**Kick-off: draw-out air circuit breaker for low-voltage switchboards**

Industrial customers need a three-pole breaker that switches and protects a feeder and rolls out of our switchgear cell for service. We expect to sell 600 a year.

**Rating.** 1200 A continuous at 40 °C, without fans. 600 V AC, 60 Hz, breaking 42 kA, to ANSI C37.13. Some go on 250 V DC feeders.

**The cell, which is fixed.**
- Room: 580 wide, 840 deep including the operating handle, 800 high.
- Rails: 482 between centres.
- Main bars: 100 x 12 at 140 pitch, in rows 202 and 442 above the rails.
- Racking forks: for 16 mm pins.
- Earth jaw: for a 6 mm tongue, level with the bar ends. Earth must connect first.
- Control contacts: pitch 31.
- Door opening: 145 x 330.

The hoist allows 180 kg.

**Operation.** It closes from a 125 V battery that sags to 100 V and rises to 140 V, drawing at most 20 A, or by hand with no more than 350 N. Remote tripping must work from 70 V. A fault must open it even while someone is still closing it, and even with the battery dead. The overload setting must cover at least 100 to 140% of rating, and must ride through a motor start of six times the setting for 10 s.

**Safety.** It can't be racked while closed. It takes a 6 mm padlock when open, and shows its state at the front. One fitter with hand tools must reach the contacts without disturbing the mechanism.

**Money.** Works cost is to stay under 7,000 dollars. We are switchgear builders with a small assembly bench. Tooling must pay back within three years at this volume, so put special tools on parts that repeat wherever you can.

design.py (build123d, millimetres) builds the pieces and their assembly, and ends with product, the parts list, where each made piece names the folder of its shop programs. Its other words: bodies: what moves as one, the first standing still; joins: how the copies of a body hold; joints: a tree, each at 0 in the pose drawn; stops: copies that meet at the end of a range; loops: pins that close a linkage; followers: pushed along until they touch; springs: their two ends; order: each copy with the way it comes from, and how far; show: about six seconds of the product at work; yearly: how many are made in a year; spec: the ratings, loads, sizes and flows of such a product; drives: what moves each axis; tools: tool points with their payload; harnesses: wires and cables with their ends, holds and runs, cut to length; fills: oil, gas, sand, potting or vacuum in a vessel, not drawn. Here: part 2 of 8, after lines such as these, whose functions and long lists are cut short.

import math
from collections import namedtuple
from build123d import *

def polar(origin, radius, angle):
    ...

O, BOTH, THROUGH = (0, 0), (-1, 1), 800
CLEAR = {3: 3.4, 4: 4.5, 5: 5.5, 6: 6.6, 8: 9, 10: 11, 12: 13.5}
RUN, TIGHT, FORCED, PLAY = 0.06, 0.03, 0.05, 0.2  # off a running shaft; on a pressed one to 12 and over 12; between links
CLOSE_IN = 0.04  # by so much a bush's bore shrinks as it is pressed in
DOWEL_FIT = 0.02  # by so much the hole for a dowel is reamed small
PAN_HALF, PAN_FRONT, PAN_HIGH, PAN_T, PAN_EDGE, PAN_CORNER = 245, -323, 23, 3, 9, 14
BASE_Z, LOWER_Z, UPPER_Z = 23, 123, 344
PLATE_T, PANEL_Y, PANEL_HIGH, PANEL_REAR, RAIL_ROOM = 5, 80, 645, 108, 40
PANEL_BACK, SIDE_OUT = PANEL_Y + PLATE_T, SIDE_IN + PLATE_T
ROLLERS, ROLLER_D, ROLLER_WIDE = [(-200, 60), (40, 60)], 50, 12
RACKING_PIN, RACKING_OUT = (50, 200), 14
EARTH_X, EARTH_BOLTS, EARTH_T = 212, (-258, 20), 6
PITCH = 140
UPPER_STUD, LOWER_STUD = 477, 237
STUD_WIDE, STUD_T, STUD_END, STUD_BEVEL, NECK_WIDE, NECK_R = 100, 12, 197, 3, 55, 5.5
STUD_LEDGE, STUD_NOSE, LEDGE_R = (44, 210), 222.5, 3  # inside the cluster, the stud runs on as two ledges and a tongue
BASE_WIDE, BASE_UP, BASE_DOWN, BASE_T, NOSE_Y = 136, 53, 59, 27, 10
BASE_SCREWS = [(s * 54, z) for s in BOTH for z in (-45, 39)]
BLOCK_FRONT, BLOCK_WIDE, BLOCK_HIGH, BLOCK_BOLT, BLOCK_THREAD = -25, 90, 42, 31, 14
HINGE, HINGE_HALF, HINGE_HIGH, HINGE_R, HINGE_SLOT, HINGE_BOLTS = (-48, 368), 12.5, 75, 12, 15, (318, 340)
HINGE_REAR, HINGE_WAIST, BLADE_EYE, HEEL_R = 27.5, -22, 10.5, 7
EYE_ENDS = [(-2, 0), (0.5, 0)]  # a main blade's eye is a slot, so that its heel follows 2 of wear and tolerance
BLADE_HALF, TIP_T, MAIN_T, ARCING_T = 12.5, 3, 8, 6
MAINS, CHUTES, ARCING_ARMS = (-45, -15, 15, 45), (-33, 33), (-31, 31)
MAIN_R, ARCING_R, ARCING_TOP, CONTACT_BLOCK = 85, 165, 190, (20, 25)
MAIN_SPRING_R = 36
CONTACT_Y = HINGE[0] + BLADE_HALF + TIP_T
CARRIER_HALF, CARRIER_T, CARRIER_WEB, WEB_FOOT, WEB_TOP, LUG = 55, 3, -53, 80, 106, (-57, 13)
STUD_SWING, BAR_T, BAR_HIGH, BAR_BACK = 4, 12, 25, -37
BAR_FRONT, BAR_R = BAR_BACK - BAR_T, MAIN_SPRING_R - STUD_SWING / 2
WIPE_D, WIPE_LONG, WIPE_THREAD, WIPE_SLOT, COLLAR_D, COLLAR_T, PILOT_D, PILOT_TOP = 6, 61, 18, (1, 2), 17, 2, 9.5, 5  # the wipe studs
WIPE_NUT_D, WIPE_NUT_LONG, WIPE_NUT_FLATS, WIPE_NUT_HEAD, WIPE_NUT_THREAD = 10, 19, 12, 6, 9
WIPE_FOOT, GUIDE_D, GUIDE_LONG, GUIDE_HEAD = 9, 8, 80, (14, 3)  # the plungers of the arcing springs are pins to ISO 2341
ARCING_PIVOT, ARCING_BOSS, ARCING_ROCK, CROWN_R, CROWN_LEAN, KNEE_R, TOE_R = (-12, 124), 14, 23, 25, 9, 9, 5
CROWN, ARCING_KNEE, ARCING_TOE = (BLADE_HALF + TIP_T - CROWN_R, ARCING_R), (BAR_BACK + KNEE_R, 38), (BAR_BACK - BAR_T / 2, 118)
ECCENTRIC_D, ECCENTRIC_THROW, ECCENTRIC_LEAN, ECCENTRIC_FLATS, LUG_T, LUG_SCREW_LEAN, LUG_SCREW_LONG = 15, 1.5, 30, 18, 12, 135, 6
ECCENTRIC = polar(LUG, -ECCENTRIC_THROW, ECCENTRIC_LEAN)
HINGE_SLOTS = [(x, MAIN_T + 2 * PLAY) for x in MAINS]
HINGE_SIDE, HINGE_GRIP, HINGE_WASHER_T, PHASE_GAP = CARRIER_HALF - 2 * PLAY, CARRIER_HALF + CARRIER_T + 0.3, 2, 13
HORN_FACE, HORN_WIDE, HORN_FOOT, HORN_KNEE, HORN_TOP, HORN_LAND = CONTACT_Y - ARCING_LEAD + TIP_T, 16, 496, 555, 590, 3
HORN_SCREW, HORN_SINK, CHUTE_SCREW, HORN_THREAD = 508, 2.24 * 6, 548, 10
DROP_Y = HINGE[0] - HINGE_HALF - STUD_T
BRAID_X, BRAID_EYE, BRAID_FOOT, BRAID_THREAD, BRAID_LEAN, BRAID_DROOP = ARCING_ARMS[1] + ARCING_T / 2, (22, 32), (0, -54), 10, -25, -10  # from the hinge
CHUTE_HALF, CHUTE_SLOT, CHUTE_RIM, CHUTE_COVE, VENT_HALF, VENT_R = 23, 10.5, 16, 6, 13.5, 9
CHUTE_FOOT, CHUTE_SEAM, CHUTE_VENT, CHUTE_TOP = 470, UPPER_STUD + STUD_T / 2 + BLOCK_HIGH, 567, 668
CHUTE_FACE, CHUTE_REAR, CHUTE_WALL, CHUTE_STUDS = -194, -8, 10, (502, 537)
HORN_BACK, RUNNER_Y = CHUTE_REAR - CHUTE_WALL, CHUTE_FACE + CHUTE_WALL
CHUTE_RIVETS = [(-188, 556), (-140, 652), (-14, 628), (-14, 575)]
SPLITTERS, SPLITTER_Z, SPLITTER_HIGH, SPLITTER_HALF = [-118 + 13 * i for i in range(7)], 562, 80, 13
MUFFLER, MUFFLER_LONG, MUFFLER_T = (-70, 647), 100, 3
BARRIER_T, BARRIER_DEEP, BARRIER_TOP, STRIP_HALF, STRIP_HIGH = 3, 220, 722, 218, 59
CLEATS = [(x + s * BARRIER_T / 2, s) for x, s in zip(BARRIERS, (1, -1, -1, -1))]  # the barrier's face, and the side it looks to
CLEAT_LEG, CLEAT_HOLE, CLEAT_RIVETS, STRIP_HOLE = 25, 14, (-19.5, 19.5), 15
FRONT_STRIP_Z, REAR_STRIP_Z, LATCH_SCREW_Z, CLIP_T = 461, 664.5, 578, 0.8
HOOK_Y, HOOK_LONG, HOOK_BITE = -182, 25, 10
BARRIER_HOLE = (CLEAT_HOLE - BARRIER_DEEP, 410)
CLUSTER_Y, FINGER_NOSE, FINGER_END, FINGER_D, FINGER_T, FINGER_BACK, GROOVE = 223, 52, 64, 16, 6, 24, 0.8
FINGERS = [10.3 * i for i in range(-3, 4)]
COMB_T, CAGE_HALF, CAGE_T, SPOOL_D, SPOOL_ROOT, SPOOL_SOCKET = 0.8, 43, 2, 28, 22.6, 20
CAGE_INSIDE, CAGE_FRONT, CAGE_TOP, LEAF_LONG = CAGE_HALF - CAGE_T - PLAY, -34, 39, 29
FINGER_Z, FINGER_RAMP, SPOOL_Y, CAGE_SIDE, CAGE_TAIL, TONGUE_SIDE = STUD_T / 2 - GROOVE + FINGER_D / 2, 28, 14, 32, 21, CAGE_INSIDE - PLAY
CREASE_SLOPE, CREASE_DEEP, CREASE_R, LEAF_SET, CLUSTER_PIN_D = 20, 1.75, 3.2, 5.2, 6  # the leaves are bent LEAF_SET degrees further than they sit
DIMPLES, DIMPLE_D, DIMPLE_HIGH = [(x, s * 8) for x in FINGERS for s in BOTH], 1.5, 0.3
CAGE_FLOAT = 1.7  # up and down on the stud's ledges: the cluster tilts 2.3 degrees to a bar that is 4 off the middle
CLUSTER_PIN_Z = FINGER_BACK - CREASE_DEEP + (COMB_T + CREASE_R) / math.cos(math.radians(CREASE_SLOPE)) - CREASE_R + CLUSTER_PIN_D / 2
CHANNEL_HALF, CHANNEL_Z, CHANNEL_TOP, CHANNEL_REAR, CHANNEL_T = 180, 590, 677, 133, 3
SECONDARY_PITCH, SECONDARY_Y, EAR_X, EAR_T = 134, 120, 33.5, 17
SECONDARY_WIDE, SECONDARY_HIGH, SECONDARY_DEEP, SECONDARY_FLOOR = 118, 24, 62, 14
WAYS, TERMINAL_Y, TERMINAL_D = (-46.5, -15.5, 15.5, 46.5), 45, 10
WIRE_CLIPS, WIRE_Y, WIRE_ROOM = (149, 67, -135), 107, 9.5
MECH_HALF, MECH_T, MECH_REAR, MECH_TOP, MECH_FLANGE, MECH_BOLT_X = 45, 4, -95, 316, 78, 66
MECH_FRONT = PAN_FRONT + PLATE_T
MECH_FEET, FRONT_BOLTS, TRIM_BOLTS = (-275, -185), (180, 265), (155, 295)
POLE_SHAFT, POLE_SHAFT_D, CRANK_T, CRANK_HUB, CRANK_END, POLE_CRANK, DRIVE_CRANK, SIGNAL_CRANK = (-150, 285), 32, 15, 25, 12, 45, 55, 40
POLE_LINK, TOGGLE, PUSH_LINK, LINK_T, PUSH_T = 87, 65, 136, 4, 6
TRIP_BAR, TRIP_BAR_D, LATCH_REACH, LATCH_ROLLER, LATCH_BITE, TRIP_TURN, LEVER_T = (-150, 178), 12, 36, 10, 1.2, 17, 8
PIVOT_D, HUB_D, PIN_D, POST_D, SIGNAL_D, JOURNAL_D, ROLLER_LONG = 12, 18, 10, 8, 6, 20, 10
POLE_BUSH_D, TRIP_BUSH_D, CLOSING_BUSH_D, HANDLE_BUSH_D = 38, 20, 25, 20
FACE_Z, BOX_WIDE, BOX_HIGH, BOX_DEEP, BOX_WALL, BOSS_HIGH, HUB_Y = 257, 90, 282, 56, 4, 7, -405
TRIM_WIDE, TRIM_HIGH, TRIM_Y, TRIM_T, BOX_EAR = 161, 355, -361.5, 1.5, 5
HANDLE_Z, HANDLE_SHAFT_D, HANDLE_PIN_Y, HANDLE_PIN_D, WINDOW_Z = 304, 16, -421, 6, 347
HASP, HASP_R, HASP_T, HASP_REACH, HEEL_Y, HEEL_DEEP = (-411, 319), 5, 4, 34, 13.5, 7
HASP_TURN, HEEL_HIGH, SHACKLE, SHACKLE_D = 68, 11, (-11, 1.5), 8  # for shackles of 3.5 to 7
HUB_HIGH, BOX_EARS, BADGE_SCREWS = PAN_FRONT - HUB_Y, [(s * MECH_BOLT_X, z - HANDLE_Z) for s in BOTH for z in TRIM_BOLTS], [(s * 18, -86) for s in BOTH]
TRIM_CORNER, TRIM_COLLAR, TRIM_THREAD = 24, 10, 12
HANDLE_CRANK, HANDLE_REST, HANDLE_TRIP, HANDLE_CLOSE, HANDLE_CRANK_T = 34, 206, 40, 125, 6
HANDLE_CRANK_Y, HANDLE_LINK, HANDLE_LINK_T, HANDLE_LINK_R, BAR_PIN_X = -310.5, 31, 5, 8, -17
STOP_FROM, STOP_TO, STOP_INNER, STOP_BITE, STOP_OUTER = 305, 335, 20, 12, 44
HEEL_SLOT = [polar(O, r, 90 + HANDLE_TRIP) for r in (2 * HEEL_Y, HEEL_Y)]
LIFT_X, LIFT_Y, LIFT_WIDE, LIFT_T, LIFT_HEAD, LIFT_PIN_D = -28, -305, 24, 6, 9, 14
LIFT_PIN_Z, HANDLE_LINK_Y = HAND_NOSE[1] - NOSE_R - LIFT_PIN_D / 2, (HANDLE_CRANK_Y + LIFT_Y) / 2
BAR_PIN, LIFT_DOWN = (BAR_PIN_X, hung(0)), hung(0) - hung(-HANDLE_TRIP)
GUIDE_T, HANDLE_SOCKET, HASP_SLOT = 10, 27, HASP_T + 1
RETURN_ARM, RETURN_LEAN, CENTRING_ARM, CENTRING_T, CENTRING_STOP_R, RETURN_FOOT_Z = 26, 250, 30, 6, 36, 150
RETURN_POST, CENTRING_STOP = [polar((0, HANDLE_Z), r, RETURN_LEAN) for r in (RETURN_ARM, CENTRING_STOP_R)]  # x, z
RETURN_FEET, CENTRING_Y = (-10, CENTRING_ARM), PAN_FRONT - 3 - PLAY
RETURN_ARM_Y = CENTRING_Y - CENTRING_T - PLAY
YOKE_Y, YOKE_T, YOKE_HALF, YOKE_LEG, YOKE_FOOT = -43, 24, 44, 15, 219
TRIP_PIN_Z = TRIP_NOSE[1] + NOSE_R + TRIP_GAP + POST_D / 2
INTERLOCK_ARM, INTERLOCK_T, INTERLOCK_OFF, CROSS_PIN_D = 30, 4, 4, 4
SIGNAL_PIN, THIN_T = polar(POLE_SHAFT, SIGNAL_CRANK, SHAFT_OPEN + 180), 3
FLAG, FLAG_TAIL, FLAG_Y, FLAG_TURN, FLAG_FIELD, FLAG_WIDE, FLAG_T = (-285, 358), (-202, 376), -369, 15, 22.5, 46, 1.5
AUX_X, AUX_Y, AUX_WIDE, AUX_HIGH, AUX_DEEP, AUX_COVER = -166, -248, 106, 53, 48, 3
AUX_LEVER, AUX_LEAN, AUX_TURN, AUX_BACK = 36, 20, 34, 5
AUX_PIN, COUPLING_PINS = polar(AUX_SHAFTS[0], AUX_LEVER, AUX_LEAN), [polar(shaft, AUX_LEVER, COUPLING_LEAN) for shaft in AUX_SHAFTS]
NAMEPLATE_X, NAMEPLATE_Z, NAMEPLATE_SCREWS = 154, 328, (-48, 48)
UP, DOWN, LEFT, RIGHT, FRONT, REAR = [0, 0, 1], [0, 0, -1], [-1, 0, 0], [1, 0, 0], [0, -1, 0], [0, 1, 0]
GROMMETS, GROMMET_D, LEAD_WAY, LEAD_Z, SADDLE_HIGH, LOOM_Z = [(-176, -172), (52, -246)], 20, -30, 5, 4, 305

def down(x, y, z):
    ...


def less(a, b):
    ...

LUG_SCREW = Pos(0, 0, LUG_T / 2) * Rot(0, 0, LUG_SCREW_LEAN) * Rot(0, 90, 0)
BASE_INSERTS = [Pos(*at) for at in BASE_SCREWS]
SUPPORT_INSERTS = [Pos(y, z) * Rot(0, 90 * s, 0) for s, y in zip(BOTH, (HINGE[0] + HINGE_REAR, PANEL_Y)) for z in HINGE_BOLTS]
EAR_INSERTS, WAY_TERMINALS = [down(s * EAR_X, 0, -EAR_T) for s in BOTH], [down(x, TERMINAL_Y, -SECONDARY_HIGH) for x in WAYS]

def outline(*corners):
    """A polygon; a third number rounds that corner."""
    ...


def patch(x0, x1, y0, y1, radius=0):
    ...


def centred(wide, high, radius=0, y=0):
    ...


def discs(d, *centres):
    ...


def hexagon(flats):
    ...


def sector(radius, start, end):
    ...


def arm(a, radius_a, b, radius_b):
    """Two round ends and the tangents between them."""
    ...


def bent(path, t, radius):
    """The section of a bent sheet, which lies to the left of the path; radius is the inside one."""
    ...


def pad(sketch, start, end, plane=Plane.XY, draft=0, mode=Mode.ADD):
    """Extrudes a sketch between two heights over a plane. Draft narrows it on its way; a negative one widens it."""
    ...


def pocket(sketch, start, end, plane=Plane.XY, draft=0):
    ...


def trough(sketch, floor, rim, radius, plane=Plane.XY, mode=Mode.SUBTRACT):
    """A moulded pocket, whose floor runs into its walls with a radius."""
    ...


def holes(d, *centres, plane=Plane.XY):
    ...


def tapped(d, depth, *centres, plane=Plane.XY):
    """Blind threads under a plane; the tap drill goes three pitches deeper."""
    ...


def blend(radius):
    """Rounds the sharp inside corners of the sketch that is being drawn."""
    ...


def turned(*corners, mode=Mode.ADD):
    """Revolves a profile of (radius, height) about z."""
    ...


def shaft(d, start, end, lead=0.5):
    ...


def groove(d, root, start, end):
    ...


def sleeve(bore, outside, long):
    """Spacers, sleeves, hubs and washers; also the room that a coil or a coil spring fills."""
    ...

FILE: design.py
def make_racking_pin():
    """The forks of the cell's racking lever take the two, and draw the breaker between its positions against the 2 kN of its clusters."""
    with BuildPart() as p:
        shaft(10, -16, 1)
        pad(hexagon(22), 0, RACKING_OUT)
        shaft(16, RACKING_OUT - 2, RACKING_OUT + ROLLER_WIDE, 1)
    return p.part


def make_earth_bar():
    """Its tongue passes through the panel and meets the cell's earth jaw before any other contact."""
    with BuildPart() as p:
        pad(outline((-13, -272, 2), (13, -272, 2), (13, 40, 5), (-8, 62, 5), (-8, 290), (-15, 300), (-29, 300), (-36, 290), (-36, 50, 5), (-13, 26, 5)), 0, EARTH_T)
        holes(CLEAR[8], *[(0, y) for y in EARTH_BOLTS])
    return p.part


def make_nameplate():
    with BuildPart() as p:
        pad(centred(106, 12, 1), 0, 0.8)
        holes(CLEAR[4], *[(x, 0) for x in NAMEPLATE_SCREWS])
    return p.part


# Poles
def make_pole_base():
    """The flange lies behind the panel, hollow toward it; the nose carries the stud and its bolt through it."""
    nose, floor = PANEL_BACK - NOSE_Y, 9 - BASE_T
    flange, hollow = [patch(rim - BASE_WIDE / 2, BASE_WIDE / 2 - rim, rim - BASE_DOWN, BASE_UP - rim, 14 - rim) for rim in (0, 7)]
    with BuildPart() as p:
        pad(flange, 0, -BASE_T, draft=1)
        fillet(p.edges().group_by(Axis.Z)[0], 2)
        pocket(hollow, 0, floor, draft=1)
        for x, y in BASE_SCREWS:
            pad(discs(23, (x, y)), 0, floor, draft=-1)
        for x in (-26, 26):
            pad(patch(x - 3, x + 3, 3 - BASE_DOWN, BASE_UP - 3), 0, floor, draft=-1)
        for section in (centred(STUD_WIDE + 14, STUD_T + 14, 5), discs(26, (0, BLOCK_BOLT)), patch(-4, 4, 0, BLOCK_BOLT)):
            pad(section, nose, floor, draft=-1)
        for end in (nose, -BASE_T):
            pocket(centred(STUD_WIDE + 0.4, STUD_T + 0.4), 0, end, draft=-0.6)
            pocket(discs(CLEAR[12], (0, BLOCK_BOLT)), 0, end, draft=-0.6)
        insert_rooms(8, BASE_INSERTS)
    return p.part


def stud(*front_half):
    """The fingers sit in its grooves, which keep the cluster level; its ledges limit the cage's tilt, and its tongue, bevelled at 30 degrees, lies between the cage's sides."""
    (ledge, step), top = STUD_LEDGE, STUD_T / 2
    half = [*front_half, (STUD_WIDE / 2, STUD_END, 0), (ledge, STUD_END, LEDGE_R), (ledge, step, 0), (TONGUE_SIDE, step, LEDGE_R), (TONGUE_SIDE, STUD_NOSE, 0)]
    pad(outline(*half, *[(-x, y, r) for x, y, r in half[::-1]]), -top, top)
    for s in BOTH:
        pocket(discs(FINGER_D, (CLUSTER_Y - FINGER_NOSE, s * FINGER_Z)), -STUD_WIDE, STUD_WIDE, Plane.YZ)
        pocket(outline((STUD_NOSE - STUD_BEVEL * math.sqrt(3), s * top), (STUD_NOSE, s * top), (STUD_NOSE, s * (top - STUD_BEVEL))), -STUD_WIDE, STUD_WIDE, Plane.YZ)


def make_upper_stud():
    with BuildPart() as p:
        stud((STUD_WIDE / 2, CONTACT_Y + TIP_T, 0))
    return p.part


def make_contact_block():
    """Brazed under the upper stud; its front carries the fixed main tips."""
    deep, high = CONTACT_BLOCK
    with BuildPart() as p:
        pad(patch(-STUD_WIDE / 2, STUD_WIDE / 2, 0, deep), -high, 0)
    return p.part


def make_lower_stud():
    """Its neck is the one turn of the overcurrent magnet."""
    with BuildPart() as p:
        stud((NECK_WIDE / 2, DROP_Y, 0), (NECK_WIDE / 2, BLOCK_FRONT, NECK_R), (STUD_WIDE / 2, BLOCK_FRONT, 0))
        holes(6, (0, YOKE_Y))
    return p.part


def make_stud_block():
    face = Plane.XZ.offset(-BLOCK_FRONT)
    with BuildPart() as p:
        pad(patch(-BLOCK_WIDE / 2, BLOCK_WIDE / 2, BLOCK_FRONT, NOSE_Y), STUD_T / 2, STUD_T / 2 + BLOCK_HIGH)
        holes(12, (0, BLOCK_BOLT), plane=face)
        tapped(6, BLOCK_THREAD, *[(x, HORN_SCREW - UPPER_STUD) for x in CHUTES], plane=face)
    return p.part


def contact_tip(wide, high):
    with BuildPart() as p:
        pad(patch(0, TIP_T, -high / 2, high / 2), -wide / 2, wide / 2)
    return p.part


def make_fixed_main_tip():
    return contact_tip(MAIN_T + 2, STUD_T)


def make_fixed_arcing_tip():
    return contact_tip(HORN_WIDE, 16)


def make_moving_main_tip():
    return contact_tip(MAIN_T, 14)


def make_moving_arcing_tip():
    """Crowned, as it rolls on the fixed tip."""
    with BuildPart() as p:
        add(contact_tip(ARCING_T, 14))
        pad(discs(2 * CROWN_R, (TIP_T - CROWN_R, 0)), -ARCING_T, ARCING_T, mode=Mode.INTERSECT)
    return p.part


def make_arcing_horn():
    """Carries the fixed arcing tip, runs the arc up the rear wall of the chute and holds the chute."""
    with BuildPart() as p:
        pad(outline((HORN_FACE, HORN_FOOT), (BLOCK_FRONT, HORN_FOOT), (BLOCK_FRONT, CHUTE_SEAM), (HORN_BACK, CHUTE_SEAM), (HORN_BACK, HORN_TOP),
                    (HORN_BACK - HORN_LAND, HORN_TOP), (HORN_FACE, HORN_KNEE)), -HORN_WIDE / 2, HORN_WIDE / 2)
        with Locations(Plane((HORN_FACE, HORN_SCREW, 0), z_dir=(-1, 0, 0))):
            CounterSinkHole(CLEAR[6] / 2, HORN_SINK / 2, counter_sink_angle=90)
        tapped(6, HORN_THREAD, (CHUTE_SCREW, 0), plane=Plane.YZ.offset(HORN_BACK))
    return p.part


def make_hinge_block():
    """A comb for the main blades. Its rear wall carries the tips on which their heels press, so that the pin carries no current."""
    foot = HINGE_HALF - HINGE_HIGH
    with BuildPart() as p:
        pad(outline((-HINGE_HALF, foot), (HINGE_REAR, foot), (HINGE_REAR, HINGE_HALF), (-HINGE_HALF, HINGE_HALF, HINGE_R)), -HINGE_SIDE, HINGE_SIDE)
        pocket(patch(BLADE_HALF, BLADE_HALF + 2 * TIP_T, -HINGE_SLOT, HINGE_HALF), -HINGE_SIDE, HINGE_SIDE)
        for x, wide in HINGE_SLOTS:
            pocket(centred(2 * HINGE_HALF, 2 * HINGE_SLOT), x - wide / 2, x + wide / 2)
        for s in BOTH:
            pocket(patch(-HINGE_HALF, HINGE_REAR, foot, HINGE_WAIST), s * BRAID_X, s * HINGE_SIDE)
        holes(PIN_D)
        holes(CLEAR[8], *[(z - HINGE[1], 0) for z in HINGE_BOLTS], plane=Plane.YZ)
        for side in (Pos(*BRAID_FOOT, BRAID_X), down(*BRAID_FOOT, -BRAID_X)):
            tapped(6, BRAID_THREAD, plane=Plane(side))
    return p.part


def make_hinge_support():
    nose = HINGE[0] + HINGE_REAR
    recess = outline((nose + 19, 312, 3), (PANEL_Y - 19, 308, 3), (PANEL_Y - 19, 352, 3), (PANEL_Y - 8, 352, 3), (PANEL_Y - 8, 363, 3), (nose + 19, 348, 3))
    with BuildPart() as p:
        for s in BOTH:
            pad(outline((nose - 1, 306), (PANEL_Y + 1, 300), (PANEL_Y + 1, 372), (nose - 1, 352)), 0, s * 12, draft=1)
            pocket(recess, s * 12, s * 4, draft=2)
        pad(patch(nose, PANEL_Y, 0, PANEL_HIGH), -12, 12, mode=Mode.INTERSECT)
        insert_rooms(8, SUPPORT_INSERTS)
    return p.part


def make_hinge_pin():
    """It is live, so its ends keep their distance from the next phase."""
    return clipped_pin(PIN_D, 2 * (HINGE_GRIP + HINGE_WASHER_T), PITCH - PHASE_GAP)


def make_drop_bar():
    with BuildPart() as p:
        pad(patch(-NECK_WIDE / 2, NECK_WIDE / 2, LOWER_STUD + STUD_T / 2, HINGE[1] - 17), 0, STUD_T)
        holes(CLEAR[8], *[(0, z) for z in HINGE_BOLTS])
    return p.part


def blade_eye():
    return arm(EYE_ENDS[0], BLADE_EYE / 2, EYE_ENDS[1], BLADE_EYE / 2)


def make_main_contact_arm():
    """A bridge, free of the pin when it is shut: its spring of 710 N presses the upper tip with 285 N and the heel with 425. The peak of 42 kA repels the upper tip with 250 N."""
    top = MAIN_R + 10
    with BuildPart() as p:
        with BuildSketch():
            add(outline((-BLADE_HALF, 0), (BLADE_HALF, 0), (BLADE_HALF, top, 3), (0, top, 4), (-BLADE_HALF, top - 20, 10)))
            Circle(BLADE_HALF)
            add(blade_eye(), mode=Mode.SUBTRACT)
        extrude(amount=MAIN_T / 2, both=True)
        tapped(4, WIPE_FOOT + 2, plane=Plane((-BLADE_HALF, MAIN_SPRING_R, 0), z_dir=LEFT))
    return p.part


def make_arcing_contact_arm():
    """A blow-on rocker, pivoted high on the carrier. The current runs down its long tail to the braid, and the loop's force on the tail turns the tip onto the fixed one:
    with half the peak of 42 kA it presses with 1200 N or more as the mains part, where the tip repels with 1000; both go with the square of the current.
    The spring under its toe adds 40 N at touch and 70 shut. Open, its knee rests on the spring bar. Its horn leads the arc up to the splitter plates."""
    seat = [polar(polar(CROWN, CROWN_R - TIP_T, -CROWN_LEAN), 10, 90 * s - CROWN_LEAN) for s in BOTH]
    with BuildPart() as p:
        with BuildSketch():
            add(outline(polar(ARCING_PIVOT, ARCING_BOSS - 2, -20), *[(*at, 3) for at in seat], (BLADE_HALF - 2, ARCING_TOP, 3), (0, ARCING_TOP, 4), polar(ARCING_PIVOT, ARCING_BOSS - 2, 160)))
            add([arm(ARCING_PIVOT, ARCING_BOSS, ARCING_KNEE, KNEE_R), arm(ARCING_KNEE, KNEE_R, BRAID_EYE, KNEE_R), arm(ARCING_PIVOT, 8, ARCING_TOE, TOE_R)])
            blend(3)
        extrude(amount=ARCING_T / 2, both=True)
        holes(PIVOT_D, ARCING_PIVOT)
        holes(6, BRAID_EYE)
    return p.part


def make_arcing_pivot_pin():
    return clipped_pin(PIVOT_D, 2 * HINGE_GRIP, PITCH - PHASE_GAP)


def make_inner_arcing_spacer():
    return sleeve(PIVOT_D + PLAY, 16, 2 * (BRAID_X - ARCING_T - PLAY))


def make_outer_arcing_spacer():
    return sleeve(PIVOT_D + PLAY, 16, CARRIER_HALF - BRAID_X - 2 * PLAY)


def make_contact_carrier():
    """Its cheeks bear the pivot of the arcing arms; the spring bar is welded across them."""
    out, back, (x, y) = CARRIER_HALF + CARRIER_T, CARRIER_WEB - CARRIER_T, ARCING_PIVOT
    with BuildPart() as p:
        pad(bent([(14, out), (back, out), (back, -out), (14, -out)], CARRIER_T, CARRIER_T), -ARCING_R, 20, Plane.XZ)
        pad(outline((back, WEB_FOOT), (BAR_BACK, WEB_FOOT, 4), (BAR_BACK, 17, 6), (-10, -13, 12), (13, -13, 12), (13, 40, 12), (x + 11, y + 12, 11), (x - 10, y + 12, 11), (BAR_BACK, WEB_TOP, 4), (back, WEB_TOP)),
            -out, out, mode=Mode.INTERSECT)
        holes(PIN_D)
        holes(PIVOT_D, ARCING_PIVOT)
    return p.part


def make_spring_bar():
    with BuildPart() as p:
        pad(centred(BAR_HIGH, 2 * (CARRIER_HALF + 2 * CARRIER_T)), BAR_FRONT, BAR_BACK, Plane.YZ.shift_origin((0, BAR_R, 0)))
        for x in MAINS:  # the studs swing toward the hinge as the blades wipe
            pocket(arm((MAIN_SPRING_R - STUD_SWING, x), CLEAR[6] / 2, (MAIN_SPRING_R, x), CLEAR[6] / 2), BAR_FRONT, BAR_BACK, Plane.YZ)
        holes(GUIDE_D + PLAY, *[(ARCING_TOE[0], x) for x in ARCING_ARMS], plane=Plane.XZ)
    return p.part


def make_carrier_lug():
    """Its notch takes the lower edge of the spring bar."""
    face, foot = less((BAR_FRONT, BAR_R - BAR_HIGH / 2), ECCENTRIC)
    with BuildPart() as p:
        pad(outline((face + BAR_T, foot - 6, 3), (face + BAR_T, foot), (face, foot), (face, 14), (-6, 14, 1), (-14, 6, 1), (-7, -10.5, 10), (6, -10.5, 10)), 0, LUG_T)
        holes(ECCENTRIC_D)
        pocket(discs(6), 0, ECCENTRIC_D, Plane(LUG_SCREW))
    return p.part


def make_wipe_eccentric():
    """Carries the link's pin in the lug, and gives a pole up to 2.2 more or 0.7 less travel, where play and give take 1.2.
    It is turned until, latched, the wipe nuts stand 2.2 off the spring bar, and is locked by its set screw."""
    with BuildPart() as p:
        shaft(ECCENTRIC_D - RUN / 2, 0, LUG_T + 1, 0.3)
        pad(hexagon(ECCENTRIC_FLATS), LUG_T, CRANK_T)
        holes(PIN_D, (ECCENTRIC_THROW, 0))
    return p.part


def make_wipe_stud():
    """Its collar seats a contact spring on a main blade."""
    wide, deep = WIPE_SLOT
    with BuildPart() as p:
        turned(O, (COLLAR_D / 2, 0), (COLLAR_D / 2, COLLAR_T), (PILOT_D / 2, COLLAR_T), (PILOT_D / 2, PILOT_TOP), (0, PILOT_TOP))
        pad(discs(WIPE_D), 0, WIPE_LONG)
        pad(discs(4), -WIPE_FOOT, 0)
        pocket(centred(2 * WIPE_D, wide), WIPE_LONG - deep, WIPE_LONG)
    return p.part


def make_wipe_nut():
    """Stops a main blade on the spring bar when the breaker is open; the four of a pole are set so that their blades touch together."""
    with BuildPart() as p:
        pad(discs(WIPE_NUT_D), 0, WIPE_NUT_LONG)
        pad(hexagon(WIPE_NUT_FLATS), WIPE_NUT_LONG - WIPE_NUT_HEAD, WIPE_NUT_LONG)
        holes(WIPE_D)
        pocket(discs(CLEAR[WIPE_D]), 0, WIPE_NUT_LONG - WIPE_NUT_THREAD)
    return p.part


# Arc chutes and barriers
def chute_side(inset):
    return outline((-203 + inset, CHUTE_SEAM), (CHUTE_REAR, CHUTE_SEAM), (CHUTE_REAR, CHUTE_TOP - inset, 6), (-222 + inset, CHUTE_TOP - inset, 66 - inset))


def make_chute_wall_right():
    """One wall of a chute, from the joint at z = 0. Gas leaves at the top and at the front."""
    room = outline((RUNNER_Y, CHUTE_FOOT), (HORN_BACK, CHUTE_FOOT), (HORN_BACK, CHUTE_TOP), (-122, CHUTE_TOP), (-122, 644, 3), (-165, 644, 3),
                   (-175, CHUTE_TOP), (-230, CHUTE_TOP), (-230, CHUTE_VENT + VENT_R), (RUNNER_Y, CHUTE_VENT + VENT_R))
    with BuildPart() as p:
        pad(chute_side(0), CHUTE_RIM, CHUTE_HALF, draft=1)
        fillet(p.edges().group_by(Axis.Z)[-1].sort_by(Axis.Y)[1:], 2)
        pad(chute_side(5), CHUTE_RIM, 0, draft=1)
        trough(outline((-240, CHUTE_FOOT), (CHUTE_FACE, CHUTE_FOOT), (CHUTE_FACE, CHUTE_VENT + 3), (-240, CHUTE_VENT + 55)), CHUTE_RIM, 0, CHUTE_COVE)
        trough(patch(-240, -174, CHUTE_VENT, CHUTE_TOP + 2 * VENT_R), VENT_HALF, 0, VENT_R)
        pocket(room, CHUTE_SLOT, 0, draft=-1)
        for y in (-162, -135):
            pocket(patch(y, min(y + 16, -127), 649, 657, 2), 0, CHUTE_SLOT + 2, draft=1)
        pocket(outline((CHUTE_FACE, CHUTE_SEAM + 9, 4), (0, CHUTE_SEAM + 9), (0, CHUTE_TOP - 10), (-210, CHUTE_TOP - 10, 56)), CHUTE_HALF, CHUTE_HALF - 3, draft=3)
        for y in SPLITTERS:
            pocket(patch(y - 1.2, y + 1.2, SPLITTER_Z - PLAY, SPLITTER_Z + SPLITTER_HIGH + PLAY), 0, SPLITTER_HALF + PLAY)
        pocket(Pos(*MUFFLER) * centred(MUFFLER_LONG + 2 * PLAY, MUFFLER_T + 2 * PLAY), 0, SPLITTER_HALF + PLAY)
        for at in CHUTE_RIVETS:
            for end in (0, CHUTE_HALF):
                pocket(discs(4.1, at), CHUTE_RIM, end, draft=-0.6)
        for d, y, z in ((8, CHUTE_FACE, CHUTE_STUDS[1]), (6, HORN_BACK, CHUTE_SCREW)):
            pad(patch(y, y + CHUTE_WALL, z - d, z + d), 0, d)  # flat seats
            pocket(discs(CLEAR[d], (z, 0)), y, y + CHUTE_WALL, Plane.YZ)
    return p.part


def make_chute_wall_left():
    with BuildPart() as p:
        add(make_chute_wall_right())
        mirror(about=Plane.XY, mode=Mode.REPLACE)
    return p.part


def chute_base_ways():
    """The channel in front of the base's wall, and the slot behind it."""
    with BuildPart() as p:
        trough(patch(CHUTE_FOOT - 10, CHUTE_SEAM + 10, -CHUTE_RIM, CHUTE_RIM), CHUTE_FACE, -240, CHUTE_COVE, Plane.YZ, Mode.ADD)
        pad(patch(CHUTE_FOOT - 5, CHUTE_SEAM + 5, -CHUTE_SLOT, CHUTE_SLOT), RUNNER_Y, 10, Plane.YZ, draft=-0.6)
    return p.part


def make_chute_base():
    """Shrouds the arcing contacts; the main blades and the carrier swing under it."""
    tail, under, top = BLOCK_FRONT - 2, 509, CHUTE_SEAM
    with BuildPart() as p:
        for s in BOTH:
            pad(outline((-196, CHUTE_FOOT), (-160, CHUTE_FOOT, 5), (-125, under, 5), (tail, under, 2), (tail, top), (-203, top, 2)), 0, s * CHUTE_HALF, draft=1)
        add(chute_base_ways(), mode=Mode.SUBTRACT)
        holes(CLEAR[8], (CHUTE_STUDS[0], 0), plane=Plane.YZ)
    return p.part


def make_splitter_plate():
    half = [(8, 0, 1), (SPLITTER_HALF, 0, 1), (SPLITTER_HALF, SPLITTER_HIGH, 1)]
    with BuildPart() as p:
        pad(outline((0, 32, 1.5), *half, *[(-x, y, r) for x, y, r in half[::-1]]), -1, 1)
    return p.part


def make_muffler_plate():
    """Cools the gas and holds back the flame."""
    with BuildPart() as p:
        pad(centred(2 * SPLITTER_HALF, MUFFLER_LONG), -MUFFLER_T / 2, MUFFLER_T / 2)
        with GridLocations(7, 7.5, 3, 13):
            Hole(2.25)
    return p.part


def make_arc_runner():
    """Screens the front vent from the arc, and ties the chute to its base. It has no lead, so that its nuts in front are dead."""
    with BuildPart() as p:
        pad(bent([(-140, 638), (-128, 552), (RUNNER_Y, 552), (RUNNER_Y, 490)], 3, 3), -9, 9)
    return p.part


def make_barrier():
    toe, heel, mouth, under = HOOK_Y, HOOK_Y + HOOK_LONG, HOOK_Y + HOOK_BITE + 1.5, UPPER_Z - PAN_T - 0.3
    hook = [(mouth, UPPER_Z, 1.6), (mouth, under, 1.6), (toe, under, 2), (toe, under - 9, 2), (heel, under - 9, 2), (heel, UPPER_Z, 1.6)]  # reaches under the shelf
    with BuildPart() as p:
        pad(outline((-BARRIER_DEEP, UPPER_Z), *hook, (0, UPPER_Z), (0, BARRIER_TOP), (-BARRIER_DEEP, BARRIER_TOP)), -BARRIER_T / 2, BARRIER_T / 2)
        holes(4.2, BARRIER_HOLE, *[(y, z + v) for y, z in ((CLEAT_HOLE - BARRIER_DEEP, FRONT_STRIP_Z), (-CLEAT_HOLE, REAR_STRIP_Z)) for v in CLEAT_RIVETS])
    return p.part


def make_cross_strip():
    places = [x + s * CLEAT_HOLE for x, s in CLEATS]
    with BuildPart() as p:
        pad(centred(2 * STRIP_HALF, STRIP_HIGH), 0, BARRIER_T)
        holes(4.2, *[(x, v) for x in places for v in CLEAT_RIVETS])
        holes(STRIP_HOLE, (places[0], 0), (places[-1], 0))
    return p.part


def cleat(hole):
    t = BARRIER_T
    with BuildPart() as p:
        pad(outline(O, (CLEAT_LEG, 0), (CLEAT_LEG, t), (t, t), (t, CLEAT_LEG), (0, CLEAT_LEG)), -26, 26)
        for plane in (Plane.XZ, Plane.YZ):
            holes(4.2, *[(CLEAT_HOLE, v) for v in CLEAT_RIVETS], plane=plane)
        holes(hole, (CLEAT_HOLE, 0), plane=Plane.XZ)
    return p.part


def make_front_cleat():
    return cleat(6)


def make_barrier_cleat():
    return cleat(STRIP_HOLE)

def make_barrier_clip():
    """A leaf that snaps over the rear strip and holds the barriers down."""
    over, under, back = REAR_STRIP_Z + STRIP_HIGH / 2, REAR_STRIP_Z - STRIP_HIGH / 2 - 12, PANEL_Y - CLIP_T
    path = [(BARRIER_T, BARRIER_TOP - 0.5), (-2, over + 6.5), (BARRIER_T, over + 1.5), (BARRIER_T, under), (back, under), (back, LATCH_SCREW_Z - 10)]
    with BuildPart() as p:
        pad(bent(path, CLIP_T, 4 * CLIP_T), -10, 10, Plane.YZ)
        fillet(p.edges().filter_by(Axis.X, reverse=True).sort_by(Axis.Z)[-2:], 9)
        holes(CLEAR[5], (0, LATCH_SCREW_Z), plane=Plane.XZ)
    return p.part


# Finger clusters and secondary blocks
def make_cluster_contact():
    """Bridges from the breaker's stud to the cell's 100 x 12 bar; its ramps take a bar that is 4 off the middle. Out of the cell it rests on the spool."""
    foot = polar((FINGER_NOSE, FINGER_Z), FINGER_D / 2, FINGER_RAMP - 90)
    lip = foot[1] + (FINGER_END - foot[0]) * math.tan(math.radians(FINGER_RAMP))
    half = [(FINGER_NOSE, 10, 0), (*foot, 0), (FINGER_END, lip, 1.5), (FINGER_END, 20, 3), (FINGER_NOSE, FINGER_BACK, 3), (22, FINGER_BACK, 3), (12, FINGER_BACK - 3, 3)]
    with BuildPart() as p:
        with BuildSketch():
            add(outline(*half, *[(-x, y, r) for x, y, r in half[::-1]]))
            add(discs(FINGER_D, *[(s * FINGER_NOSE, FINGER_Z) for s in BOTH]))
            add(discs(SPOOL_ROOT + 2 * PLAY, (SPOOL_Y, -PLAY)), mode=Mode.SUBTRACT)
            blend(1.5)
        extrude(amount=FINGER_T / 2, both=True)
    return p.part


def leaf_comb():
    half = [(4.7, 9.5, 8), (3.5, 14, 8), (3.3, 22, 0), (4.5, 24, 0), (4.5, LEAF_LONG, 0)]
    half = [(x, -y, r) for x, y, r in half[::-1]] + half
    wide = CREASE_DEEP / math.tan(math.radians(CREASE_SLOPE))
    spine = [polar(polar((0, -CREASE_DEEP), 3.5, CREASE_SLOPE), 2.5, CREASE_SLOPE + 90 * s) for s in BOTH]
    with BuildPart() as p:
        pad(outline(*spine, *[(-y, z) for y, z in spine[::-1]]), -CAGE_INSIDE, CAGE_INSIDE, Plane.YZ)
        for at in FINGERS:
            pad(outline(*[(at + x, y, r) for x, y, r in half], *[(at - x, y, r) for x, y, r in half[::-1]]), -CREASE_DEEP, CREASE_DEEP)
        pad(bent([(-30, 0), (-wide, 0), (0, -CREASE_DEEP), (wide, 0), (30, 0)], COMB_T, CREASE_R), -CAGE_HALF, CAGE_HALF, Plane.YZ, mode=Mode.INTERSECT)
    return p.part


def make_cluster_leaf():
    """A comb of waisted leaves, one on each end of each finger, which press each nose with 32 N, and with 40 on the cell's bar; the cage's pin lies in its crease."""
    with BuildPart() as p:
        add(leaf_comb())
        for z, mode in ((COMB_T, Mode.ADD), (0, Mode.SUBTRACT)):
            with Locations(*[(x, y, z + DIMPLE_HIGH / 2) for x, y in DIMPLES]):
                Cone(DIMPLE_D / 2 + DIMPLE_HIGH, DIMPLE_D / 2, DIMPLE_HIGH, mode=mode)
    return p.part


def make_cluster_spool():
    with BuildPart() as p:
        shaft(SPOOL_D, -CAGE_INSIDE, CAGE_INSIDE)
        for x in FINGERS:
            groove(SPOOL_D, SPOOL_ROOT, x - FINGER_T / 2 - PLAY, x + FINGER_T / 2 + PLAY)
        for s in BOTH:
            pocket(discs(CROSS_PIN_D), s * CAGE_INSIDE, s * (CAGE_INSIDE - SPOOL_SOCKET))
    return p.part


def cage_window():
    return centred(2 * FINGER_BACK + 4, 2 * FINGERS[-1] + FINGER_T + 1, 1)


def make_cluster_cage():
    """A stirrup whose slots straddle the stud's ledges; the fingers pass through the window of its web."""
    slot = STUD_T / 2 + CAGE_FLOAT
    side = [(CAGE_FRONT, CAGE_TOP, 0), (CAGE_FRONT + 8, CAGE_TOP, 3), (CAGE_FRONT + 17, CAGE_SIDE, 10), (9, CAGE_SIDE, 5), (CAGE_TAIL, 8, 5)]
    with BuildPart() as p:
        pad(bent([(-CAGE_HALF, CAGE_TAIL), (-CAGE_HALF, CAGE_FRONT), (CAGE_HALF, CAGE_FRONT), (CAGE_HALF, CAGE_TAIL)], CAGE_T, CAGE_T), -CAGE_TOP, CAGE_TOP)
        pad(outline(*side, *[(y, -z, r) for y, z, r in side[::-1]]), -CAGE_HALF, CAGE_HALF, Plane.YZ, mode=Mode.INTERSECT)
        pocket(cage_window(), 0, CAGE_FRONT, Plane.ZX)
        pocket(patch(2 * CAGE_FRONT, STUD_LEDGE[1] + LEDGE_R - CLUSTER_Y, -slot, slot, 2), -CAGE_HALF, CAGE_HALF, Plane.YZ)
        holes(CROSS_PIN_D, (SPOOL_Y, 0), plane=Plane.YZ)
        holes(CLUSTER_PIN_D - DOWEL_FIT, *[(0, s * CLUSTER_PIN_Z) for s in BOTH], plane=Plane.YZ)
    return p.part


def secondary_fin():
    with BuildPart() as p:
        pad(patch(-1.6, 1.6, 20, 70), 0, -11, draft=1)
        pad(outline((28, 0), (30, -11, 6), (59, -11, 6), (61, 0)), -2, 2, Plane.YZ, mode=Mode.INTERSECT)
    return p.part


def make_secondary_block():
    """Four ways: sliding contacts in the face at z = 0, terminals and fins on the other."""
    near = CHANNEL_REAR - SECONDARY_Y + 1
    with BuildPart() as p:
        pad(patch(-SECONDARY_WIDE / 2, SECONDARY_WIDE / 2, near, SECONDARY_DEEP, 2), 0, -SECONDARY_HIGH, draft=1)
        for s in BOTH:
            pad(arm((s * EAR_X, 0), 11, (s * EAR_X, near), 11), 0, -EAR_T, draft=1)
        for x in WAYS:
            pocket(patch(x - 8.5, x + 8.5, near + 3, SECONDARY_DEEP - 3, 1), 0, -SECONDARY_FLOOR, draft=1)
        for x in [(a + b) / 2 for a, b in zip(WAYS, WAYS[1:])]:
            pocket(patch(x - 5, x + 5, near + 2, SECONDARY_DEEP - 3, 1), 0, -19, draft=1)
            add(Pos(x, 0, -SECONDARY_HIGH) * secondary_fin())
        add(each(terminal_body(), WAY_TERMINALS), mode=Mode.SUBTRACT)
        insert_rooms(6, EAR_INSERTS)
    return p.part


def make_secondary_contact():
    floor = -SECONDARY_FLOOR
    with BuildPart() as p:
        pad(bent([(57, -6), (57, 2), (47, 7), (19, 1), (19, floor), (52, floor)], 0.6, 2.5), -7, 7, Plane.YZ)
    return p.part


def terminal_body():
    with BuildPart() as p:
        pad(discs(TERMINAL_D), SECONDARY_FLOOR - SECONDARY_HIGH, 0)
        groove(TERMINAL_D, TERMINAL_D - 2, -3, 0)
        pad(discs(16), 0, 1.5)
    return p.part


def make_secondary_terminal():
    """Moulded in by its knurled shank."""
    with BuildPart() as p:
        add(terminal_body())
        holes(5)
    return p.part


def make_wire_clip():
    far, near = [WIRE_Y - SECONDARY_Y + s * WIRE_ROOM / 2 for s in BOTH]
    with BuildPart() as p:
        pad(bent([(far, 0), (far, WIRE_ROOM), (near, WIRE_ROOM), (near, 0), (7, 0)], 1, 1.5), -7, 7, Plane.YZ)
        holes(CLEAR[5])
    return p.part


def make_tie_saddle():
    gap = SADDLE_HIGH - 1
    with BuildPart() as p:
        pad(bent([(-14, 0), (-7, 0), (-4, gap), (4, gap), (7, 0), (14, 0)], 1, 1), -3, 3, Plane.XZ)
    return p.part


# Escutcheon and handle
def shield(inset):
    """The raised field round window and hub, from the handle's axis."""
    half, top, tip = 36 - inset, 61 - inset, 13 - inset
    with BuildSketch() as sketch:
        with BuildLine():
            Polyline((half, -10), (half, top), (-half, top), (-half, -10))
            flanks = [TangentArc((s * half, -10), (s * tip, -126), tangent=(0, -1)) for s in BOTH]
            TangentArc(flanks[0] @ 1, flanks[1] @ 1, tangent=flanks[0] % 1)
        make_face()
        fillet(sketch.vertices().group_by(Axis.Y)[-1], 9 - inset)
    return sketch.sketch


def escutcheon_room():
    with BuildPart() as p:
        pad(centred(BOX_WIDE + 2 - 2 * BOX_WALL, BOX_HIGH + 2 - 2 * BOX_WALL, 5, FACE_Z - HANDLE_Z), 0, BOX_DEEP - BOX_WALL, draft=1.5)
        fillet(p.edges().group_by(Axis.Z)[-1], 3)
    return p.part


def escutcheon_casting():
    """A box that comes through the cell's door; its back is at z = 0, on the handle's axis."""
    middle, field, ceiling = FACE_Z - HANDLE_Z, BOX_DEEP + BOSS_HIGH, BOX_DEEP - BOX_WALL
    with BuildPart() as p:
        pad(centred(BOX_WIDE + 2, BOX_HIGH + 2, 4, middle), 0, BOX_DEEP, draft=1)
        fillet(p.edges().group_by(Axis.Z)[-1], 1.5)
        loft([Plane.XY.offset(BOX_DEEP) * shield(0), Plane.XY.offset(field) * shield(3)])
        fillet(p.edges().group_by(Axis.Z)[-1], 2)
        fillet(p.faces().filter_by(Plane.XY).sort_by(Axis.Z)[1].inner_wires()[0].edges(), 2.5)
        turned((0, BOX_DEEP), (28, BOX_DEEP), (28, field), (22.5, field + 5, 10), (21, HUB_HIGH), (0, HUB_HIGH))
        for x, y in BOX_EARS:
            pad(arm((x, y), 9, (x / 2, y), 12), 0, BOX_EAR, draft=3)
        fillet(p.edges().filter_by(Axis.Y).filter_by_position(Axis.Z, BOX_EAR - PLAY, BOX_EAR + PLAY), 3)
        add(escutcheon_room(), mode=Mode.SUBTRACT)
        window = [Plane.XY.offset(z) * centred(36 + more, 22 + more, 1, WINDOW_Z - HANDLE_Z) for z, more in ((ceiling, -0.5), (field - 4, 0), (field + 1, 8))]
        loft(window, ruled=True, mode=Mode.SUBTRACT)
    return p.part


def make_escutcheon():
    with BuildPart() as p:
        add(escutcheon_casting())
        holes(HANDLE_BUSH_D)
        holes(CLEAR[6], *BOX_EARS)
        holes(3, *BADGE_SCREWS)
        pocket(arm(HEEL_SLOT[0], HASP_SLOT / 2, HEEL_SLOT[1], HASP_SLOT / 2), HUB_HIGH - HEEL_DEEP, HUB_HIGH)  # takes the heel of the padlock tab
    return p.part


def make_escutcheon_bush():
    with BuildPart() as p:
        shaft(HANDLE_BUSH_D + FORCED, 0, 20)
        holes(HANDLE_SHAFT_D + CLOSE_IN)
    return p.part


def trim_form(inset, over=0, deep=TRIM_T):
    """All that lies behind the face of the trim, or so far under that face."""
    face = TRIM_T - inset
    with BuildPart() as p:
        pad(centred(TRIM_WIDE + 2 * over, TRIM_HIGH + 2 * over, TRIM_CORNER + over), face - deep, face)
        pad(centred(BOX_WIDE + 19 - 1.68 * inset, BOX_HIGH + 19 - 1.68 * inset, 10 - 0.84 * inset), face, face + TRIM_COLLAR, draft=10)
        fillet(p.edges().group_by(Axis.Z)[-1], 4.5 - inset)
        fillet(p.faces().filter_by(Plane.XY).sort_by(Axis.Z)[1].inner_wires()[0].edges(), 4 + inset)
    return p.part


def trim_window():
    return centred(BOX_WIDE + 4, BOX_HIGH + 4, 4)


def make_door_trim():
    """Covers the gap round the escutcheon in the cell's door."""
    with BuildPart() as p:
        add(trim_form(0))
        add(trim_form(TRIM_T), mode=Mode.SUBTRACT)
        pocket(trim_window(), 0, TRIM_T + TRIM_COLLAR)
    return p.part


def make_trim_post():
    with BuildPart() as p:
        shaft(12, TRIM_Y - PAN_FRONT + BOX_EAR, 0)
        tapped(6, TRIM_THREAD)
    return p.part


# Oval sections of the handle from hub to tip: inner point, outer point, half width
HANDLE_ROWS = [((-406, 283), (-406, 325), 21), ((-413, 283), (-421, 325), 20.5), ((-420, 281), (-440, 320), 20.5), ((-426, 276), (-455, 303), 20),
               ((-430, 266), (-460, 278), 19), ((-432, 245), (-459, 248), 17.5), ((-433, 215), (-456, 215), 15), ((-433, 185), (-453, 185), 13),
               ((-432, 158), (-450, 158), 11.5), ((-431, 137), (-448, 137), 11), ((-430.5, 125), (-446.5, 125), 10.5), ((-432, 118), (-444.5, 118), 8),
               ((-435.5, 115), (-441, 115), 3.5)]


def handle_casting():
    with BuildPart() as p:
        for inner, outer, half in HANDLE_ROWS:
            a, b = Vector(0, inner[0] - HUB_Y, inner[1] - HANDLE_Z), Vector(0, outer[0] - HUB_Y, outer[1] - HANDLE_Z)
            with BuildSketch(Plane((a + b) / 2, x_dir=(1, 0, 0), z_dir=Vector(1, 0, 0).cross(b - a))):
                Circle(half)
                scale(by=(1, (b - a).length / 2 / half, 1))
        loft()
    return p.part


def make_handle():
    with BuildPart() as p:
        add(handle_casting())
        pocket(discs(HANDLE_SHAFT_D), 0, HANDLE_SOCKET, Plane.XZ)
        pocket(arm(O, HASP_SLOT / 2, (0, -HASP_REACH), HASP_SLOT / 2), HASP[1] - HANDLE_Z - HASP_R, 30)
        holes(HANDLE_PIN_D, (HANDLE_PIN_Y - HUB_Y, 0), plane=Plane.YZ)
        holes(CROSS_PIN_D - DOWEL_FIT, less(HASP, (HUB_Y, HANDLE_Z)), plane=Plane.YZ)
    return p.part


def make_padlock_tab():
    """Raised, its heel stands 6 deep in the escutcheon and locks the handle at trip, so that nothing can close the breaker.
    Its eye has then only just left the handle's slot, so a shackle lies on the handle and keeps it from folding."""
    with BuildPart() as p:
        with BuildSketch():
            add([arm(O, HASP_R, (-22, 0), HASP_R - 0.5), discs(SHACKLE_D + 5, SHACKLE), outline((HASP_R, 0), (HASP_R, HEEL_HIGH, 1), (-1, HEEL_HIGH, 1), (SHACKLE[0], 0))])
            blend(1)
        extrude(amount=HASP_T / 2, both=True)
        holes(CROSS_PIN_D + 0.1)
        holes(SHACKLE_D, SHACKLE)
    return p.part


def make_handle_shaft():
    """From the back of the crank at z = 0 into the handle."""
    back = HANDLE_CRANK_Y
    with BuildPart() as p:
        shaft(HANDLE_SHAFT_D - RUN, 0, back - HUB_Y + 25)
        holes(HANDLE_PIN_D, (0, back - HANDLE_PIN_Y), plane=Plane.YZ)
        holes(4, (0, back - RETURN_ARM_Y + LEVER_T / 2), plane=Plane.YZ)
    return p.part


def lever(t, hub, bore, *ends, pin=0):
    """A plate with a hub at the origin and an arm to each end (place, radius, hole); pin is a cross hole along y."""
    with BuildPart() as p:
        with BuildSketch():
            for place, radius, _ in ends:
                add(arm(O, hub, place, radius))
            blend(5)
        extrude(amount=t)
        holes(bore)
        for place, _, hole in ends:
            if hole:
                holes(hole, place)
        if pin:
            holes(pin, (0, t / 2), plane=Plane.XZ)
    return p.part


def link(long, t, radius, hole):
    return lever(t, radius, hole, ((long, 0), radius, hole))


def make_insulating_link():
    return link(POLE_LINK, LINK_T, 11, PIN_D)


def make_toggle_link():
    return link(TOGGLE, LINK_T, 10, PIN_D)


def make_push_link():
    """Its waist clears the hub of the holding pawls."""
    with BuildPart() as p:
        with BuildSketch():
            add([patch(0, PUSH_LINK, -9, 9), discs(22, O, (PUSH_LINK, 0))])
            blend(10)
        extrude(amount=PUSH_T)
        holes(PIN_D, O, (PUSH_LINK, 0))
    return p.part


def make_flag_link():
    return link(math.dist(SIGNAL_PIN, FLAG_TAIL), THIN_T, 7, SIGNAL_D)


def make_switch_link():
    return link(math.dist(SIGNAL_PIN, AUX_PIN), THIN_T, 7, SIGNAL_D)


def make_coupling_link():
    return link(AUX_HIGH, THIN_T, 7, SIGNAL_D)


def make_switch_crank():
    return lever(THIN_T, 8, POST_D, ((AUX_LEVER, 0), 7, SIGNAL_D))


def make_handle_crank():
    """The two edges of its sector meet the handle stop."""
    with BuildPart() as p:
        with BuildSketch():
            add([arm(O, 14, polar(O, HANDLE_CRANK, HANDLE_REST), 7), sector(STOP_INNER + STOP_BITE, STOP_TO + HANDLE_CLOSE - 360, STOP_FROM - HANDLE_TRIP)])
            blend(2)
        extrude(amount=HANDLE_CRANK_T)
        holes(HANDLE_SHAFT_D)
        holes(POST_D, polar(O, HANDLE_CRANK, HANDLE_REST))
    return p.part


def make_handle_stop():
    with BuildPart() as p:
        pad(sector(STOP_OUTER, STOP_FROM, STOP_TO) - discs(2 * STOP_INNER), 0, HANDLE_CRANK_T)
    return p.part


def make_handle_crank_pin():
    """Hardened; one half is pressed into the crank or the lift bar, the other runs in the handle link."""
    with BuildPart() as p:
        shaft(POST_D - RUN, 1, HANDLE_CRANK_T + HANDLE_LINK_T)
        turned(O, (POST_D / 2 - 0.3, 0), ((POST_D + TIGHT) / 2, 0.8), ((POST_D + TIGHT) / 2, HANDLE_CRANK_T - 0.5), ((POST_D - RUN) / 2, HANDLE_CRANK_T), (0, HANDLE_CRANK_T))
    return p.part


def make_handle_link():
    """Lies between crank and lift bar. It swings out as the contacts wipe, which spreads the wipe over 46 degrees: the handle takes 26 N m at most, or 33 with friction."""
    return link(HANDLE_LINK, HANDLE_LINK_T, HANDLE_LINK_R, POST_D)


def make_return_arm():
    """A light spring on its post brings the handle back from closing, until the post's rear end meets the centring arm."""
    post = less(RETURN_POST, (0, HANDLE_Z))
    with BuildPart() as p:
        pad(arm(O, 14, post, 8), 0, LEVER_T)
        holes(HANDLE_SHAFT_D)
        holes(POST_D, post)
        holes(4, (0, LEVER_T / 2), plane=Plane.YZ)
    return p.part


def make_centring_arm():
    """Loose on the handle shaft, and held against its stop with 5 N m. Turning it as far as tripping takes 2.7 J; a handle that is let go brings 1.5 J."""
    edge = (POST_D + FORCED) / 2
    with BuildPart() as p:
        with BuildSketch():
            add([arm(O, 15, (CENTRING_ARM, 0), 8), Rot(0, 0, RETURN_LEAN) * outline((0, edge), (CENTRING_STOP_R + 5, edge, 1), (CENTRING_STOP_R + 5, edge + 7, 3), (0, 14.5))])
            blend(1.5)
        extrude(amount=CENTRING_T)
        holes(HANDLE_SHAFT_D)
        holes(POST_D, (CENTRING_ARM, 0))
    return p.part


def make_lift_bar():
    """It hangs by its head from the handle link. Going up it closes the breaker, going down it trips it."""
    left, edge, foot, (x, z) = LIFT_X - LIFT_WIDE / 2, LIFT_X + LIFT_WIDE / 2, LIFT_PIN_Z - 9, BAR_PIN
    head = [(edge, z - HANDLE_LINK_R, 1), (x + LIFT_HEAD, z - HANDLE_LINK_R, 4), (x + LIFT_HEAD, z + LIFT_HEAD, 8), (left, z + LIFT_HEAD, 16)]
    with BuildPart() as p:
        pad(outline((left, foot, 8), (edge, foot, 8), *head), 0, LIFT_T)
        holes(POST_D, BAR_PIN, (LIFT_X, TRIP_PIN_Z))
        holes(8.4, (LIFT_X, LIFT_PIN_Z))
    return p.part


def make_lift_pin():
    """A bolt draws it against the back of the lift bar, at z = 0."""
    with BuildPart() as p:
        shaft(LIFT_PIN_D, 0, 17)
        holes(8)
    return p.part


def make_lift_guide():
    """It is open at the back, where the trip pin and the hand trip arm pass."""
    with BuildPart() as p:
        pad(patch(-16.5, 16.5, MECH_FRONT, LIFT_Y + LIFT_T + 6), 0, GUIDE_T)
        pocket(centred(LIFT_WIDE + 2 * PLAY, LIFT_T + 2 * PLAY, y=LIFT_Y + LIFT_T / 2), 0, GUIDE_T)
        pocket(patch(-6, 6, LIFT_Y, 0), 0, GUIDE_T)
    return p.part


# Operating mechanism
def make_front_plate():
    with BuildPart() as p:
        pad(patch(-MECH_FLANGE, MECH_FLANGE, 138, UPPER_Z - PAN_HIGH - 0.5, 4), 0, PLATE_T)
        holes(HANDLE_BUSH_D, (0, HANDLE_Z))
        holes(POST_D, CENTRING_STOP, *[(x, RETURN_FOOT_Z) for x in RETURN_FEET])
        holes(5, *[(s * MECH_BOLT_X, z) for s in BOTH for z in FRONT_BOLTS])
        holes(CLEAR[6], *[(s * MECH_BOLT_X, z) for s in BOTH for z in TRIM_BOLTS])
    return p.part
